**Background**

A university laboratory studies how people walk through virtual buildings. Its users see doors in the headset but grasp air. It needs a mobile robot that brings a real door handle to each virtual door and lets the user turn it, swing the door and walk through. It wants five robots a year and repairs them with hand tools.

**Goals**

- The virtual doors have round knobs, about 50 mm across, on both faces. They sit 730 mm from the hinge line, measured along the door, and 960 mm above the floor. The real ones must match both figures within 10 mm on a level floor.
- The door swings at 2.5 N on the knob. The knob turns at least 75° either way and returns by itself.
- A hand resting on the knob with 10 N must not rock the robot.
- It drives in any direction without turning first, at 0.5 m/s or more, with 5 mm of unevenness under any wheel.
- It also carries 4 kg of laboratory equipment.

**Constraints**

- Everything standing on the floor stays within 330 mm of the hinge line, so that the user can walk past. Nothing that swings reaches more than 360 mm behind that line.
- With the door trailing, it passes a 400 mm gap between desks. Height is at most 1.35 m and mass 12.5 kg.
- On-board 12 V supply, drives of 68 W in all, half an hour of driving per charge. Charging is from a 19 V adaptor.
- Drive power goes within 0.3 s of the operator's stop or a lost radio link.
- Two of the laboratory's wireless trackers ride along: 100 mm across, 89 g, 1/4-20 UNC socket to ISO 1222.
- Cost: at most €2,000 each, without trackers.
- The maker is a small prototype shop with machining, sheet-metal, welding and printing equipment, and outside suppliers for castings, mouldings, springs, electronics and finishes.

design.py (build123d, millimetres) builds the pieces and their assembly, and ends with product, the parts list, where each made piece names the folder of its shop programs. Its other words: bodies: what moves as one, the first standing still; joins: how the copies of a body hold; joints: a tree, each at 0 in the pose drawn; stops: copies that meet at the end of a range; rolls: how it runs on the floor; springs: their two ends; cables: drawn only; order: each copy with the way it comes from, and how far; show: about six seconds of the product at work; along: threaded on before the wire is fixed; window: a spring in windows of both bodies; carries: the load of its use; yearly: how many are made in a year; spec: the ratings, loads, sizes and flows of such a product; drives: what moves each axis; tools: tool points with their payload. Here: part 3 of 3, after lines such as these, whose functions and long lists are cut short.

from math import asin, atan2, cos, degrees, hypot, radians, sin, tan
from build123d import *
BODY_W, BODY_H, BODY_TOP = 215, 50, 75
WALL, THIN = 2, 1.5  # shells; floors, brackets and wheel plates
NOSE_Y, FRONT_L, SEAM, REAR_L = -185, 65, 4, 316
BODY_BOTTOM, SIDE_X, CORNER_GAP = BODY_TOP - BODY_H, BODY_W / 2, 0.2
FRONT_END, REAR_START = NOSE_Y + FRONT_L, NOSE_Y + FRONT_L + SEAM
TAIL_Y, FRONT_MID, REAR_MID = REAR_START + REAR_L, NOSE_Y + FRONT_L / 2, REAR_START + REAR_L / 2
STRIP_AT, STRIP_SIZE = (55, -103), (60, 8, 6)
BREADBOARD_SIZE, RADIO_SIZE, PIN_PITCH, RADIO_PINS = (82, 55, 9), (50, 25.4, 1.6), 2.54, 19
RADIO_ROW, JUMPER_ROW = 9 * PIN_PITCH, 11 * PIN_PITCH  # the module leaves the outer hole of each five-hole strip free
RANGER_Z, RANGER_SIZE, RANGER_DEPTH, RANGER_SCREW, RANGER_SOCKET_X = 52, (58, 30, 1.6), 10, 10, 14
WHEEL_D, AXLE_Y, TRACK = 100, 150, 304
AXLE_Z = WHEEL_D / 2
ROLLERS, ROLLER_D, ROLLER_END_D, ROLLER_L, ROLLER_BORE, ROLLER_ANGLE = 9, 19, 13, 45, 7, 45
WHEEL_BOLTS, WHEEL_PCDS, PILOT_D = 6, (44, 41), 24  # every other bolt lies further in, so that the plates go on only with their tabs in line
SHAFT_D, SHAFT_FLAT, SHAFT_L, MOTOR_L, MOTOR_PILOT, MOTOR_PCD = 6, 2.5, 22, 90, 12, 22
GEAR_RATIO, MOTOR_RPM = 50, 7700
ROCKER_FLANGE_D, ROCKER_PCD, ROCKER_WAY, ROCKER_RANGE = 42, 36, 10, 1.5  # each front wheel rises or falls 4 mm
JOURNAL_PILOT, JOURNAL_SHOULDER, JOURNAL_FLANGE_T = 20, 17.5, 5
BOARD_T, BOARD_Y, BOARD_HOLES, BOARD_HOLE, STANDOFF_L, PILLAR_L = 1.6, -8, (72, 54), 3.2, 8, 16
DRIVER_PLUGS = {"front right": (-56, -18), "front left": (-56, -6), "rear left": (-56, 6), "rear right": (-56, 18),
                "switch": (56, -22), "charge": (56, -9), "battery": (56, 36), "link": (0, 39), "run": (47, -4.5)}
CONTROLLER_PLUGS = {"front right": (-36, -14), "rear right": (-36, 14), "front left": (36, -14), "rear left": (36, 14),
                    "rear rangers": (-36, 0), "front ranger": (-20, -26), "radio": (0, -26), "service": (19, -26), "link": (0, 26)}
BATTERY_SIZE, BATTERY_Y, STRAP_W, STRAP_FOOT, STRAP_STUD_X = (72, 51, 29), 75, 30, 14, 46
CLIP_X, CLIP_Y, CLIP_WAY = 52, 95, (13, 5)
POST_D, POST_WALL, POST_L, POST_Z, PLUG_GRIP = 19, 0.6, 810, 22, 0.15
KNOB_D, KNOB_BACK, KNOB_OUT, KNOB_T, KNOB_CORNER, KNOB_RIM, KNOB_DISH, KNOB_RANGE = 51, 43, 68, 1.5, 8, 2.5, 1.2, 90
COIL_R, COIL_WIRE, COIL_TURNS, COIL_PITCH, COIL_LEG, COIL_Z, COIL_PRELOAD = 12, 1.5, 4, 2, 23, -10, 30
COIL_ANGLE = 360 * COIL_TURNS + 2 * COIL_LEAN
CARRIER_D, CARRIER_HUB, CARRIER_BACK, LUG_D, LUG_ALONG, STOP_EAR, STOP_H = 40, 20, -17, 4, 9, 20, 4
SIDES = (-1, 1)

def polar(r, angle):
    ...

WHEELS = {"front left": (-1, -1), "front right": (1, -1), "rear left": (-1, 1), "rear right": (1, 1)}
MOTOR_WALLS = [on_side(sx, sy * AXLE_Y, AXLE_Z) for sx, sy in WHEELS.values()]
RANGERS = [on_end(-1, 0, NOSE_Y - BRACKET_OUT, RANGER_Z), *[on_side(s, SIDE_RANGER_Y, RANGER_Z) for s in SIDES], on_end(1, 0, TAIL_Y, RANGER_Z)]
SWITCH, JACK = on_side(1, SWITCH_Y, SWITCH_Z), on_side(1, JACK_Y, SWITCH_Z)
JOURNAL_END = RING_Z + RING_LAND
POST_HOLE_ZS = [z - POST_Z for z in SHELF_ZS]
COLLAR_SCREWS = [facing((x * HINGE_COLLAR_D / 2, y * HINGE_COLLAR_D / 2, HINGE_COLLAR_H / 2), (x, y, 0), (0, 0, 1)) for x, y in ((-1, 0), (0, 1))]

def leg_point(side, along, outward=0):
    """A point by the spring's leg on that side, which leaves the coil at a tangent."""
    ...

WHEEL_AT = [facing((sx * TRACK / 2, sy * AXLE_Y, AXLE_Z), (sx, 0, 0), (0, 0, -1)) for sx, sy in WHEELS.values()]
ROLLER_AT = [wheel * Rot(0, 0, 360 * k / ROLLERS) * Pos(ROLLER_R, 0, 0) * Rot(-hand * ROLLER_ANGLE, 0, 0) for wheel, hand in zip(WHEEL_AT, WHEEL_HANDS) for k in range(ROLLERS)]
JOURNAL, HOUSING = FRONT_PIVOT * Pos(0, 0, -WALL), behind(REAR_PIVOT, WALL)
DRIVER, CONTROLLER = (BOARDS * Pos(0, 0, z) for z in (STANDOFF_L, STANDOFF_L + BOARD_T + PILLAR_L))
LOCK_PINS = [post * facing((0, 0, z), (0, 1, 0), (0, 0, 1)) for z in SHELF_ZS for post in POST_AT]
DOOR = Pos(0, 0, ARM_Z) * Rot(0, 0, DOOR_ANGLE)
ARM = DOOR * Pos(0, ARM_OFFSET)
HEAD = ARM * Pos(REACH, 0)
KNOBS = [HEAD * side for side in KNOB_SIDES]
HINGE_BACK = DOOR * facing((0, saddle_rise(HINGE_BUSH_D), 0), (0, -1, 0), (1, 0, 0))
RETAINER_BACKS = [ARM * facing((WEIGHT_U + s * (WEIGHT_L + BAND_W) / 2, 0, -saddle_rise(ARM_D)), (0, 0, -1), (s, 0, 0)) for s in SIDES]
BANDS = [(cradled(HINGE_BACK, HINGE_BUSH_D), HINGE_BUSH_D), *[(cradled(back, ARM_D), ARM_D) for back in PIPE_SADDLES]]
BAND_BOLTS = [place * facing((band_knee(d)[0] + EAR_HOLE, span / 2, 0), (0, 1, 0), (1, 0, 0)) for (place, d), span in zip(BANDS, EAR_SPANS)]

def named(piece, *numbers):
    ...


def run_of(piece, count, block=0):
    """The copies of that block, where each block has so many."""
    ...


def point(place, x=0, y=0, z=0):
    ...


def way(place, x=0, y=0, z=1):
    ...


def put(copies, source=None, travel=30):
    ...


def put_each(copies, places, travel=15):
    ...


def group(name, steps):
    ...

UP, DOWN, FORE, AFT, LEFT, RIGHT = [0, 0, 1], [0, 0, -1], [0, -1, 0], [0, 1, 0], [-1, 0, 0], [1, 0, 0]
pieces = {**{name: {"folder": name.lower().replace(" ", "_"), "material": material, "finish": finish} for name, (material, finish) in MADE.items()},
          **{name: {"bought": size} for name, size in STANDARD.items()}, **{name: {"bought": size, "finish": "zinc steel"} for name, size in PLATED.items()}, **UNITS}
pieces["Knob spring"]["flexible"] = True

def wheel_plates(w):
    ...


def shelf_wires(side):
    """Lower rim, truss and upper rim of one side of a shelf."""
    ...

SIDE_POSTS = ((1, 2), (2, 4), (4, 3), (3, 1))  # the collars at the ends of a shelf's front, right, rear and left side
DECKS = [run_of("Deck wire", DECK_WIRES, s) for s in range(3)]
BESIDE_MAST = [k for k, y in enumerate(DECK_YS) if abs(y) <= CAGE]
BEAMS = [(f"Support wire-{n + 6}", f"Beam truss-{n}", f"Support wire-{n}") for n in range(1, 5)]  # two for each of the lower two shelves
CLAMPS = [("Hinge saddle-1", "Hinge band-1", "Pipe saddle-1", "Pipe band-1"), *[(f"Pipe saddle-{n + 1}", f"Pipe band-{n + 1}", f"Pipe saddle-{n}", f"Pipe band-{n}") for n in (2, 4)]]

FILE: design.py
bodies = {
    "chassis": ["Rear shell-1"],
    "front box": ["Front shell-1", "Front floor-1", "Ranger bracket-1", "Ranger board-1", "Rocker shaft-1", "Shaft circlip-1", "Bearing spacer-1", "Grommet-1", "Breadboard-1", "Radio module-1",
                  *run_of("Clinch nut", 4), *run_of("Rocker screw", 4), *run_of("Motor screw", 6),
                  *[c for piece in ("Floor screw", "Bracket screw", "Ranger standoff", "Ranger transducer", "Ranger screw", "Bearing inner ring", "Gearmotor", "Stop stud") for c in run_of(piece, 2)]],
    **{f"{name} wheel": [f"Hub-{w + 1}", f"Gearmotor shaft-{w + 1}", f"Hub set screw-{w + 1}", f"Wheel spacer-{w + 1}", *wheel_plates(w),
                         *run_of("Wheel screw", WHEEL_BOLTS, w), *[c for piece in ("Roller axle", "Axle sleeve", "Axle nut") for c in run_of(piece, ROLLERS, w)]] for w, name in enumerate(WHEELS)},
    **{f"roller {r + 1}": [f"Roller-{r + 1}", *run_of("Roller bush", 2, r)] for r in range(len(ROLLER_AT))},
    "door": ["Arm-1", "Arm plug-1", "Hinge bush-1", "Weight core-1", "Head block-1", "Bridge-1", "Tracker-2", "Thumb screw-1", *[c for clamp in CLAMPS for c in clamp],
             *run_of("Band bolt", 6), *run_of("Band nut", 6), *[c for piece in ("Bridge screw", "Rose insert", "Rose screw") for c in run_of(piece, 4)],
             *[c for piece in ("Band spacer", "Weight cover", "Arm bolt", "Arm nut", "Head board", "Rose", "Rose bush", "Knob spring") for c in run_of(piece, 2)]],
    "knob": ["Spindle-1", *[c for piece in ("Spring carrier", "Knob body", "Knob cap", "Knob set screw") for c in run_of(piece, 2)]],
}

joins = [
    # Nuts, standoffs and studs are self-clinching: the sheet flows into their undercut, so they have no interference
    *[[f"Clinch nut-{n}", "Front floor-1" if n <= 4 else "Rear floor-1", "press"] for n in range(1, 9)],
    *[[f"Ranger standoff-{n}", "Ranger bracket-1" if n <= 2 else "Rear shell-1", "press"] for n in range(1, 9)],
    *[[c, "Rear shell-1", "press"] for c in run_of("Board standoff", 4)], *[[c, "Rear floor-1", "press"] for c in run_of("Strap stud", 2)],
    *[[c, "Front shell-1", "press"] for c in run_of("Stop stud", 2)],
    ["Main switch-1", "Rear shell-1", "press"],  # it snaps in by its own spring wings
    *[[f"Bearing outer ring-{n}", "Rocker housing-1", "press"] for n in (1, 2)],  # against the land; the shaft's shoulder and the circlip hold the inner rings
    # These are self-adhesive
    *[[c, "Rear shell-1", "glue"] for c in ("Top pad-1", "Top pad-2", "Socket strip-1", "Cable clip-1", "Cable clip-2")], ["Breadboard-1", "Front shell-1", "glue"], ["Battery cushion-1", "Battery strap-1", "glue"],
    ["Grommet-1", "Front shell-1", "snap"], *[[c, "Rear shell-1", "snap"] for c in run_of("Stop buffer", 2)],
    ["Radio module-1", "Breadboard-1", "press"],  # its pins are plugged into spring contacts
    *[[bush, f"Roller-{r + 1}", "press"] for r in range(len(ROLLER_AT)) for bush in run_of("Roller bush", 2, r)],
    *[[insert, f"Rack joint-{j + 1}", "press"] for j in range(4) for insert in run_of("Joint insert", 2, j) + run_of("Cap insert", 2, j)],  # knurled and set with heat
    *[[f"{piece}-{p}", f"Post-{p}", "press"] for p in range(1, 5) for piece in ("Post cap", "Post insert")],
    # Each collar is tapped home on its sleeve with a mallet; the drill then goes through collar, sleeve and post together, and a spring pin locks them both ways.
    *[[f"Lock pin-{c + 1}", held, "press"] for c in range(12) for held in (f"Shelf collar-{c + 1}", f"Post-{c % 4 + 1}")],
    *[join for c in range(12) for join in ([f"Taper sleeve-{c + 1}", f"Shelf collar-{c + 1}", "press"], [f"Taper sleeve-{c + 1}", f"Post-{c % 4 + 1}", "snap"])],
    # The shelves are resistance-welded and plated afterwards.
    *[[rim, shelf_wires(side)[1], "weld"] for side in range(12) for rim in shelf_wires(side)[::2]],
    *[[rim, f"Shelf collar-{side // 4 * 4 + p}", "weld"] for side in range(12) for rim in shelf_wires(side)[::2] for p in SIDE_POSTS[side % 4]],
    *[[wire, shelf_wires(4 * s + side)[2], "weld"] for s in range(3) for wire in run_of("Support wire", 2, s) for side in (0, 2)],
    *[join for k, (lower, truss, upper) in enumerate(BEAMS) for join in ([lower, truss, "weld"], [upper, truss, "weld"], *[[lower, shelf_wires(k // 2 * 4 + side)[0], "weld"] for side in (0, 2)])],
    *[[wire, under, "weld"] for s in range(3) for wire in DECKS[s] for under in (shelf_wires(4 * s + 1)[2], shelf_wires(4 * s + 3)[2])],
    *[[wire, other, "weld"] for s in range(3) for wire, k in zip(run_of("Mast wire", 2, s), BESIDE_MAST) for other in (DECKS[s][k], *run_of("Support wire", 2, s))],
    *[[wire, other, "weld"] for s in (1, 2) for wire in run_of("Cage wire", 2, s - 1) for other in run_of("Mast wire", 2, s)],
    *[[f"Shelf shield-{s + 1}", shelf_wires(4 * s + 2)[1], "glue"] for s in range(3)],
    ["Mast foot-1", "Mast-1", "clamp"],
    *[[f"Mast strap-{s}", held, "tie"] for s in (1, 2) for held in ("Mast-1", *run_of("Mast wire", 2, s))],
    # The crossed saddles are TIG-welded back to back in all four grooves that their bends form, each seam 18 long with a throat of 1.2, and the bands along both cheeks.
    *[[a, b, "weld"] for s1, b1, s2, b2 in CLAMPS for a, b in ((s1, s2), (s1, b1), (s2, b2))],
    # The bands' ears stand apart, so their bolts are only nipped up against their lock nuts.
    ["Arm plug-1", "Arm-1", "press"], ["Hinge band-1", "Hinge bush-1", "clamp"], *[[f"Pipe band-{n}", "Arm-1", "clamp"] for n in (1, 2, 4)],
    *[[f"Weight cover-{n}", "Weight core-1", "glue"] for n in (1, 2)],
    *[[f"Head board-{n}", other, "glue"] for n in (1, 2) for other in ("Head block-1", "Bridge-1")],
    *[[insert, "Head block-1", "press"] for insert in run_of("Rose insert", 4)],  # knurled and set with heat
    *[[f"Rose bush-{n}", f"Rose-{n}", "press"] for n in (1, 2)],
    *[[f"Knob cap-{n}", f"Knob body-{n}", "press"] for n in (1, 2)],
]

joints = [
    # An uneven floor turns the rocker with all four wheels down. So does a hand that leans on the knob with more than is rated: the tower then leans on to the buffers, and both axles carry it.
    {"name": "rocker", "type": "hinge", "on": "chassis", "moves": "front box", "at": point(HOUSING), "axis": AFT, "range": [-ROCKER_RANGE, ROCKER_RANGE], "holds_by": "load"},
    *[{"name": f"{name} wheel", "type": "hinge", "on": "front box" if "front" in name else "chassis", "moves": f"{name} wheel", "at": point(at), "axis": RIGHT} for name, at in zip(WHEELS, WHEEL_AT)],
    *[{"name": f"roller {r + 1}", "type": "hinge", "on": f"{list(WHEELS)[r // ROLLERS]} wheel", "moves": f"roller {r + 1}", "at": point(at), "axis": way(at)} for r, at in enumerate(ROLLER_AT)],
    # Its weight keeps the door on its collar; it lifts off only once the mast cap is off and the hinge band is slackened
    {"name": "door", "type": "hinge", "on": "chassis", "moves": "door", "at": point(DOOR), "axis": UP, "lifts_off": True, "holds_by": ["Hinge bush-1", "Mast-1"]},
    {"name": "knob", "type": "hinge", "on": "door", "moves": "knob", "at": point(HEAD), "axis": way(KNOBS[0]), "range": [-KNOB_RANGE, KNOB_RANGE]},
]


def wheel_steps(w):
    out, inward, (inner, outer) = way(WHEEL_AT[w]), way(WHEEL_AT[w], z=-1), wheel_plates(w)
    steps = [put(f"Hub-{w + 1}"), put(inner, out), put(f"Wheel spacer-{w + 1}", out), put(outer, out), put(run_of("Wheel screw", WHEEL_BOLTS, w), out, 60)]
    for r in range(w * ROLLERS, (w + 1) * ROLLERS):
        at, (top, bottom) = ROLLER_AT[r], run_of("Roller bush", 2, r)
        steps += [group(f"roller {r + 1}", [put(f"Roller-{r + 1}"), put(top, way(at), 20), put(bottom, way(at, z=-1), 20), put(f"Axle sleeve-{r + 1}", way(at), 50)]), put(f"@roller {r + 1}", way(at, 1, 0, 0), 30),
                  put(f"Roller axle-{r + 1}", way(at, z=-1), 60), put(f"Axle nut-{r + 1}", way(at), 10)]
    return steps


def motor_steps(w):
    inward = [25 * v for v in way(MOTOR_WALLS[w], z=-1)]
    return [{"put": [f"Gearmotor-{w + 1}", f"Gearmotor shaft-{w + 1}"], "path": [inward, [0, 0, -60]]}, put(run_of("Motor screw", 3, w), way(MOTOR_WALLS[w]), 10)]


def ranger_steps(r):
    inward = way(RANGERS[r], z=-1)
    return [put(run_of("Ranger standoff", 2, r), way(RANGERS[r]), 12), {"put": [f"Ranger board-{r + 1}", *run_of("Ranger transducer", 2, r)], "path": [[13 * v for v in inward], [0, 0, -60]]},
            put(run_of("Ranger screw", 2, r), inward, 8)]


def shelf_steps(s):
    steps = []
    for side in range(4 * s, 4 * s + 4):
        lower, truss, upper = shelf_wires(side)
        steps.append(group(f"shelf side {side + 1}", [put(truss), put(lower, DOWN), put(upper, UP)]))
    steps.append(put(run_of("Shelf collar", 4, s)))
    steps += [put(f"@shelf side {side + 1}", UP, 50) for side in range(4 * s, 4 * s + 4)]
    if s == 2:
        steps.append(put(run_of("Support wire", 2, s), UP))
    for (lower, truss, upper), inward in zip(BEAMS[2 * s:2 * s + 2], (RIGHT, LEFT)):
        steps += [group(truss, [put(truss), put(lower, DOWN), put(upper, UP)]), put(f"@{truss}", inward, 20)]
    cage = [put(run_of("Cage wire", 2, s - 1), UP)] if s else []
    return [*steps, put(run_of("Mast wire", 2, s), UP), *cage, put(DECKS[s], UP)]


def rack_steps():
    steps = [put(run_of("Post", 4))]
    for s, z in enumerate(POST_HOLE_ZS):
        source, travel = (UP, POST_L - z + 40) if s else (DOWN, z + 40)
        steps += [put(run_of("Taper sleeve", 4, s), source, travel), group(f"shelf {s + 1}", shelf_steps(s)), put(f"@shelf {s + 1}", source, travel),
                  *put_each(run_of("Lock pin", 4, s), LOCK_PINS[4 * s:], 30)]
    return [*steps, put(run_of("Shelf shield", 3), AFT, 10), put(run_of("Post insert", 4), DOWN), put(run_of("Post foot", 4), DOWN), put(run_of("Post cap", 4), UP)]


def clamp_steps(c):
    first_saddle, first_band, second_saddle, second_band = CLAMPS[c]
    back = [HINGE_BACK, *RETAINER_BACKS][c]
    steps = [put(first_saddle), put(second_saddle, way(back, z=-1)), put(first_band, way(back)), put(second_band, way(back, z=-1))]
    return steps + ([put(f"Band spacer-{c}", way(BANDS[2 * c + 1][0], 1, 0, 0), 20), *bolt_steps(2 * c + 1)] if c else [])


def bolt_steps(b):
    return [put(f"Band bolt-{b + 1}", way(BAND_BOLTS[b]), 25), put(f"Band nut-{b + 1}", way(BAND_BOLTS[b], z=-1), 12)]


def knob_steps(k):
    n, out = k + 1, way(KNOBS[k])
    return [put(f"Spring carrier-{n}", out, 60), put(f"Knob spring-{n}", out, 60),
            group(f"rose {n}", [put(f"Rose-{n}"), put(f"Rose bush-{n}", out)]), put(f"@rose {n}", out, 40), put(run_of("Rose screw", 2, k), out, 15),
            group(f"knob {n}", [put(f"Knob body-{n}"), put(f"Knob cap-{n}", out)]), put(f"@knob {n}", out, 40), put(f"Knob set screw-{n}", DOWN, 15)]


TO_HEAD, TO_TAIL = way(ARM, 1, 0, 0), way(ARM, -1, 0, 0)
order = [
    put("Rear shell-1"), put(run_of("Board standoff", 4), UP, 15), put(run_of("Cable clip", 2), DOWN, 60), *[step for r in (1, 2, 3) for step in ranger_steps(r)],
    group("rocker housing", [put("Rocker housing-1"), put(["Bearing outer ring-1", "Bearing inner ring-1"], FORE, 15), put(["Bearing outer ring-2", "Bearing inner ring-2"], AFT, 15)]),
    {"put": ["@rocker housing"], "path": [[0, 5, 0], [0, 0, -60]]}, put(run_of("Rocker screw", 4, 1), FORE, 10), put(run_of("Stop buffer", 2), FORE, 10),
    put("Main switch-1", RIGHT), put("Charge socket-1", RIGHT), put("Socket nut-1", LEFT, 15), *motor_steps(2), *motor_steps(3),
    *[step for j in range(4) for step in (group(f"rack joint {j + 1}", [put(f"Rack joint-{j + 1}"), put(run_of("Joint insert", 2, j), DOWN, 10), put(run_of("Cap insert", 2, j), UP, 10)]),
                                          put(f"@rack joint {j + 1}", UP), put(run_of("Joint screw", 2, j), DOWN, 60))],
    put("Port cover-1", UP), put(run_of("Cover screw", 2), DOWN, 60), put("Ballast-1", UP), put(run_of("Ballast screw", 2), DOWN, 60), put(["Top pad-1", "Top pad-2", "Socket strip-1"], UP, 100),
    group("front box", [put("Front shell-1"), put(run_of("Stop stud", 2), FORE, 15), put("Grommet-1", FORE, 10), {"put": ["Rocker shaft-1"], "path": [[0, -JOURNAL_END - 2, 0], [0, 0, -60]]}, put(run_of("Rocker screw", 4), AFT, 10),
                        *motor_steps(0), *motor_steps(1),
                        group("front floor", [put("Front floor-1"), put(run_of("Clinch nut", 4), AFT, 10)]), put("@front floor", DOWN, 60), put(run_of("Floor screw", 2), FORE, 10),
                        group("front ranger", [put("Ranger bracket-1"), *ranger_steps(0)]), put("@front ranger", FORE), put(run_of("Bracket screw", 2), FORE, 10),
                        put("Breadboard-1", UP), put("Radio module-1", UP)]),
    put("@front box", FORE, 50), put("Bearing spacer-1", AFT, 10), put("Shaft circlip-1", AFT, 10),
    put("Driver board-1", DOWN, 60), put(run_of("Board pillar", 4), DOWN, 60), put("Controller board-1", DOWN, 40), put(run_of("Board screw", 4), DOWN),
    group("rear floor", [put("Rear floor-1"), put(named("Clinch nut", 5, 6), RIGHT, 10), put(named("Clinch nut", 7, 8), LEFT, 10), put(run_of("Strap stud", 2), DOWN, 15), put("Battery-1", UP),
                         group("strap", [put("Battery strap-1"), put("Battery cushion-1", DOWN, 40)]), put("@strap", UP, 40), put(run_of("Strap nut", 2), UP)]),
    put("@rear floor", DOWN, 60), put(named("Floor screw", 3, 4), LEFT, 10), put(named("Floor screw", 5, 6), RIGHT, 10),
    *[step for w, name in enumerate(WHEELS) for step in (group(f"{name} wheel", wheel_steps(w)), put(f"@{name} wheel", way(WHEEL_AT[w]), 30), put(f"Hub set screw-{w + 1}", UP, 15))],
    group("rack", rack_steps()), put("@rack", UP, 160), put(run_of("Joint cap", 4), UP), put(run_of("Cap screw", 8), UP),
    put("Mast foot-1", UP, 50), {"put": ["Foot plate-1"], "path": [[0, 0, -30], [0, -200, 0]]}, put(run_of("Foot screw", 2), UP), {"put": run_of("Foot nut", 2), "path": [[0, 0, -25], [0, -200, 0]]},
    put("Mast-1", UP, 700), put("Mast bolt-1", FORE, 50), put("Mast nut-1", AFT, 15), {"put": run_of("Mast strap", 2), "in_place": "wound"},
    put("Hinge collar-1", UP, 250), *put_each(run_of("Collar set screw", 2), COLLAR_SCREWS), put("Hinge bush-1", UP, 250),
    group("door", [
        put("Arm-1"), group("hinge clamp", clamp_steps(0)), put("@hinge clamp", TO_TAIL, 350), *bolt_steps(1),
        group("inner retainer", clamp_steps(2)), put("@inner retainer", TO_TAIL, 220), *bolt_steps(4),
        group("counterweight", [put("Weight core-1"), put("Weight cover-1", TO_TAIL, 70), put("Weight cover-2", TO_HEAD, 70)]), put("@counterweight", TO_TAIL, 190),
        group("outer retainer", clamp_steps(1)), put("@outer retainer", TO_TAIL, 50), *bolt_steps(2), put("Arm plug-1", TO_TAIL),
        group("head block", [put("Head block-1"), *[put(run_of("Rose insert", 2, k), way(KNOBS[k]), 10) for k in (0, 1)]]), put("@head block", TO_HEAD, 60),
        put(run_of("Arm bolt", 2), UP, 45), put(run_of("Arm nut", 2), DOWN, 15), *put_each(run_of("Head board", 2), KNOBS), put("Bridge-1", UP), put(run_of("Bridge screw", 4), UP, 15),
        put("Tracker-2", UP), {"put": ["Thumb screw-1"], "path": [[0, 0, -20], [130 * v for v in TO_HEAD]]}, put("Spindle-1", way(KNOBS[0]), 190), *knob_steps(0), *knob_steps(1)]),
    put("@door", UP, 250), *bolt_steps(0),
    group("mast tracker", [put("Mast cap-1"), put("Tracker-1", UP), put("Tracker screw-1", DOWN, 70)]), put("@mast tracker", UP, 60), put("Mast cap screw-1", AFT, 12),
]


# Supply: the 12 V 1.8 Ah NiMH pack feeds the driver board through its 7.5 A blade fuse, the main switch, which cuts everything, and a reverse-polarity MOSFET.
#   Charging, from a 19 V adaptor: socket, 0.5 A resettable fuse, blocking diode and 30 ohm give 0.25 A into a flat pack and 0.15 A into a full one, which it bears without a cut-off. The socket is dead when open.
#   12 V motor rail, 5.6 A rated, behind the stop MOSFET: four DRV8871 bridges, each limited to 2.1 A, with one two-core lead to each gear motor (1.4 A rated). There are no brakes and no fan.
#   5 V, 1 A: a step-down converter on the controller board, fed through the link cable, for the ATmega328P, four encoders, four rangers and the radio.
# Signals: the bridges' eight inputs go through the ten-way link cable; each encoder has a four-core lead to the controller; the rangers share an I2C bus, the three in the rear box in a chain;
#   the radio has five jumpers (5 V, ground, transmit, receive, run), and four more bring the service lines to the socket strip. The front box's five leads run through the rocker shaft.
# Stop: the stop button is the operator's, at the computer. The radio pulses its run line once for each run message, while the controller answers; a monostable on the driver board holds the stop MOSFET on
#   for 0.2 s after each pulse. So the button, a lost link, or a hung radio or controller takes the motor rail away. The controller ramps at 0.8 m/s2 at most, so that no wheel lifts.
# The controller's four-way plugs all have 5 V on pin 1 and ground on pin 2; the service plug has five ways and no supply, so it fits none of their sockets.
# The trackers have their own cells and radios, so no wire crosses the door hinge.
def lead(d, finish, *stations):
    """Stations are (point, direction); those ahead of the seam move with the front box."""
    return {"d": d, "finish": finish, "through": [["front box" if p[1] < REAR_START else "chassis", [round(v, 2) for v in p], list(heading)] for p, heading in stations]}


def into(board, plugs, name, height, dx=0, dy=0):
    """Up into a socket of that height on one of the hanging boards."""
    return [(point(board, plugs[name][0] - dx, plugs[name][1] + dy, BOARD_T + up), UP) for up in (height, 0)]


def into_driver(name, dx=0, dy=0):
    return into(DRIVER, DRIVER_PLUGS, name, 8, dx, dy)


def into_controller(name, dx=0, dy=0):
    return into(CONTROLLER, CONTROLLER_PLUGS, name, 5, dx, dy)


def through_rocker(angle):
    x, z = polar(2.9, angle)
    return [((x, y, AXLE_Z + z), AFT) for y in (FRONT_END - WALL - JOURNAL_FLANGE_T - 2, FRONT_END - WALL + JOURNAL_END + 1)]


def through_clip(side, slot, heading=FORE):
    return (side * (CLIP_X + 3 * slot - 4.5), CLIP_Y, BODY_TOP - WALL - 2 - CLIP_WAY[1] / 2), heading


def from_motor(sx, sy, dy, dz):
    return (sx * (SIDE_X - WALL - MOTOR_L), sy * AXLE_Y + dy, AXLE_Z + dz), (-sx, 0, 0)


def ranger_socket(r, s, leaving=True):
    return point(RANGERS[r], s * RANGER_SOCKET_X, 0, -RANGER_DEPTH - RANGER_SIZE[2] - 4), way(RANGERS[r], z=-1 if leaving else 1)


def from_radio(pin):
    """Out of the breadboard's free hole beside that pin of the module's rear row, and over the seam."""
    x = ((RADIO_PINS + 1) / 2 - pin) * PIN_PITCH
    return ((x, FRONT_MID + JUMPER_ROW / 2, BODY_TOP + BREADBOARD_SIZE[2]), UP), ((x, -110, 106), AFT), ((x / 2, -66, 92), (0, 0.5, -0.85))


RADIO_LINES = {"5 V": 19, "ground": 14, "transmit": 10, "receive": 8, "run": 7}  # the module's pins
CORE, JUMPER, RED, DARK, GREY = 2, 1.5, "#b01818 plastic", "black rubber", "#b5b5b0 plastic"  # signal leads are 4 x 0.08 mm2, motor leads flat twins of 0.35 mm2
cables = [
    # The battery's lead has a loop, so that the floor can be lowered 80 mm before it is unplugged.
    *[lead(2, colour, ((-BATTERY_SIZE[0] / 2, 54, 43 + s), LEFT), ((-50, 72, 43 + s), AFT), ((-66, 100, 43 + s), LEFT), ((-82, 75, 43 + s), FORE), ((-66 + 2 * s, 44, 44 + s), (0.5, -0.85, 0)), *into_driver("battery", 1.6 * s))
      for s, colour in ((-1.25, DARK), (1.25, RED))],
    *[lead(2, RED, (point(SWITCH, s * 3.5, 0, -17), LEFT), ((50, -70 + 1.5 * s, 62), LEFT), ((24, -72 + 1.5 * s, 63), LEFT), ((-24, -72 + 1.5 * s, 63), LEFT), ((-54 + 2 * s, -48, 48), (-0.2, 1, -0.2)), *into_driver("switch", 2 * s)) for s in SIDES],
    *[lead(1.6, colour, (point(JACK, -s * 2, 0, -13), LEFT), ((60, -44 - s, 58), LEFT), ((-40, -44 - s, 58), LEFT), ((-68 - s, -32, 50), (0, 1, -0.3)), ((-64 - s / 2, -19 + s, 48), (0.9, 0.4, 0)), *into_driver("charge", 0, 1.25 * s))
      for s, colour in ((-1, DARK), (1, RED))],
    *[lead(1.2, GREY, (point(DRIVER, dx, DRIVER_PLUGS["link"][1], BOARD_T), DOWN), (point(CONTROLLER, dx, DRIVER_PLUGS["link"][1], BOARD_T + 5), DOWN),
           (point(CONTROLLER, dx, CONTROLLER_PLUGS["link"][1] + 6.5, BOARD_T + 11.5), FORE), *into_controller("link", -dx)) for dx in range(-9, 10, 2)],
    lead(CORE, RED, from_motor(-1, -1, 0, -4), *through_rocker(234), ((12, -68, 40), (1, 0.2, -0.2)), ((52, -60, 39), (0.9, 0.4, 0)), ((70, -32, 42), (0, 1, 0.1)), ((65, -18, 47), (-0.7, 0.5, 0.4)), *into_driver("front left")),
    lead(CORE, RED, from_motor(1, -1, 0, -4), *through_rocker(306), ((16, -72, 45), RIGHT), ((46, -58, 44), (0.6, 0.8, 0)), ((56, -37, 46), AFT), *into_driver("front right")),

    *[lead(CORE, GREY, from_motor(s, -1, 0, 2), *through_rocker(90 - 72 * s), ((s * 16, -70, 51), (s, 0.3, 0)), ((s * 34, -54, 38), (s * 0.2, 0.7, -0.7)), ((s * 36, -32, 32), AFT), *into_controller(name))
      for s, name in ((-1, "front left"), (1, "front right"))],
    lead(CORE, DARK, ranger_socket(0, 1), ((RANGER_SOCKET_X, NOSE_Y + 4, RANGER_Z), AFT), ((2, -158, 58), (-0.3, 1, 0)), *through_rocker(90), ((10, -66, 56), (0.6, 0.8, 0)), ((20, -54, 42), (0, 0.3, -1)), ((20, -43, 33), AFT), *into_controller("front ranger")),
    lead(CORE, RED, from_motor(-1, 1, 0, -4), ((2, 134, 48), (0.6, -0.8, 0.2)), ((34, 116, 62), (0.8, -0.5, 0.3)), through_clip(1, 1), ((56, 54, 52), (0.3, -1, -0.6)), ((68, 14, 44), FORE), ((65, 1, 47), (-0.7, -0.5, 0.4)), *into_driver("rear left")),
    lead(CORE, RED, from_motor(1, 1, 0, -4), ((6, 138, 44), (0.3, -1, 0)), ((38, 119, 60), (0.8, -0.5, 0.4)), through_clip(1, 2), ((57, 50, 57), (0, -1, -0.4)), ((56, 21, 46), FORE), *into_driver("rear right")),
    lead(CORE, GREY, from_motor(1, 1, 0, 4), ((6, 139, 58), (0, -1, 0.4)), ((30, 114, 66), (0.8, -0.6, 0)), through_clip(1, 0), ((47, 50, 52), (0, -0.8, -0.6)), ((38, 16, 32), (-0.2, -1, 0)), *into_controller("rear right")),
    lead(CORE, GREY, from_motor(-1, 1, 0, 4), ((-6, 139, 58), (0, -1, 0.4)), ((-30, 114, 66), (-0.8, -0.6, 0)), through_clip(-1, 0), ((-46, 50, 54), (0, -0.8, -0.6)), ((-38, 16, 32), (0.2, -1, 0)), *into_controller("rear left")),
    lead(CORE, DARK, ranger_socket(2, -1), ((74, 2, 38), (-0.5, -0.4, -0.7)), ((46, -8, 32), LEFT), *into_controller("rear rangers")),
    *[lead(CORE, DARK, ranger_socket(r, s), ((s * 78, 52, 58), (-s * 0.4, 0.9, 0.2)), through_clip(s, 3, AFT), ((s * 54, 154, 68), (-s * 0.4, 0.9, 0)), ((s * 28, 170, 58), (-s, 0, -0.3)), ranger_socket(3, -s, False)) for r, s in ((1, -1), (2, 1))],
    # The radio's leads make a half turn, so that 5 V, ground, transmit and receive reach the plug's ways 1 to 4
    *[lead(JUMPER, colour, *from_radio(pin), ((-2, -50 - 2.5 * k, 62), DOWN), ((3 - 2 * k, -43, 34), AFT), *into_controller("radio", 3 - 2 * k))
      for k, (pin, colour) in enumerate(zip(RADIO_LINES.values(), ("#e08a30 plastic", GREY, GREY, GREY)))],
    lead(JUMPER, GREY, *from_radio(RADIO_LINES["run"]), ((-8, -49, 70), (-0.6, 0.2, -0.7)), ((-32, -48, 61), LEFT), ((-46, -34, 53), (-0.2, 1, -0.3)), ((-47, -20, 49), AFT), *into(DRIVER, DRIVER_PLUGS, "run", 5, 0, 1)),
    *[lead(1.8, DARK, ((STRIP_AT[0] + dx, STRIP_AT[1], BODY_TOP + STRIP_SIZE[2]), UP), ((40 + 0.6 * dx, -88 + 2 * k, 104 + k), (-0.8, 0.6, 0)), ((9 + 3 * k, -66 + k, 80 - 2 * k), (-0.6, 0.2, -0.7)),
           ((-19 + 2.2 * k, -57, 56 - k), (-0.4, 0.2, -0.9)), ((-23 + 2 * k, -43, 34), AFT), *into_controller("service", 2 * k - 4)) for k, dx in enumerate((-10, 0, 10, 20))],
]

WHEEL_RATED, WHEEL_PEAK = 0.59, 0.9  # N m, at the motor's rated 1.4 A and at the bridge's limit of 2.1 A
WHEEL_SPEED = round(MOTOR_RPM / GEAR_RATIO * 6)  # degrees a second: 0.81 m/s
product = {
    "name": "VR door robot: mecanum-wheeled mobile robot with a haptic door handle",
    "yearly": 5,
    "pieces": pieces,
    "bodies": bodies,
    "joins": joins,
    "joints": joints,
    "stops": [*[{"joint": "rocker", "at": s * ROCKER_RANGE, "between": ["Stop stud-1", "Stop buffer-1"]} for s in SIDES],
              *[{"joint": "knob", "at": s * KNOB_RANGE, "between": ["Spring carrier-1", "Head block-1"]} for s in SIDES]],
    "springs": [{"copy": f"Knob spring-{k + 1}", "from": ["door", point(at, *leg_point(-1, COIL_LEG), COIL_Z)],
                 "to": ["knob", point(at, *leg_point(1, LUG_ALONG), COIL_Z + COIL_PITCH * COIL_ANGLE / 360)], "window": True} for k, at in enumerate(KNOBS)],
    "drives": [{"joint": f"{name} wheel", "by": [f"Gearmotor-{w + 1}", f"Gearmotor shaft-{w + 1}"], "rated": WHEEL_RATED, "peak": WHEEL_PEAK, "speed": WHEEL_SPEED, "brake": False} for w, name in enumerate(WHEELS)],
    "rolls": {"along": FORE, "wheels": [[f"{name} wheel", *run_of("Roller", ROLLERS, w)] for w, name in enumerate(WHEELS)]},
    "tools": [{"on": "Knob cap-1", "at": point(KNOBS[0], z=KNOB_OUT - KNOB_DISH), "payload_kg": 1}],  # a hand that rests on the knob; the robot is no support to lean on
    "carries": [{"on": DECKS[1], "newtons": 40}, {"on": ["Knob body-1"], "newtons": 10}],
    "cables": cables,
    "order": order,
    "show": [{"move": {"roll": 500}, "seconds": 1.8}, {"move": {"knob": 70}, "seconds": 0.6}, {"move": {"door": -100}, "seconds": 1.4}, {"move": {"knob": 0}, "seconds": 0.4},
             {"move": {"door": 0}, "seconds": 1.2}, {"move": {"roll": 0}, "seconds": 1.6}],
    # The mass is the sum of the drawn parts, still to be weighed; the running time is an estimate for hard driving.
    "spec": {"grams": 12300, "volts": 12, "watts": 68, "run_hours": 0.5, "loads": [{"joint": "door", "newtons": 2.5}]},
}
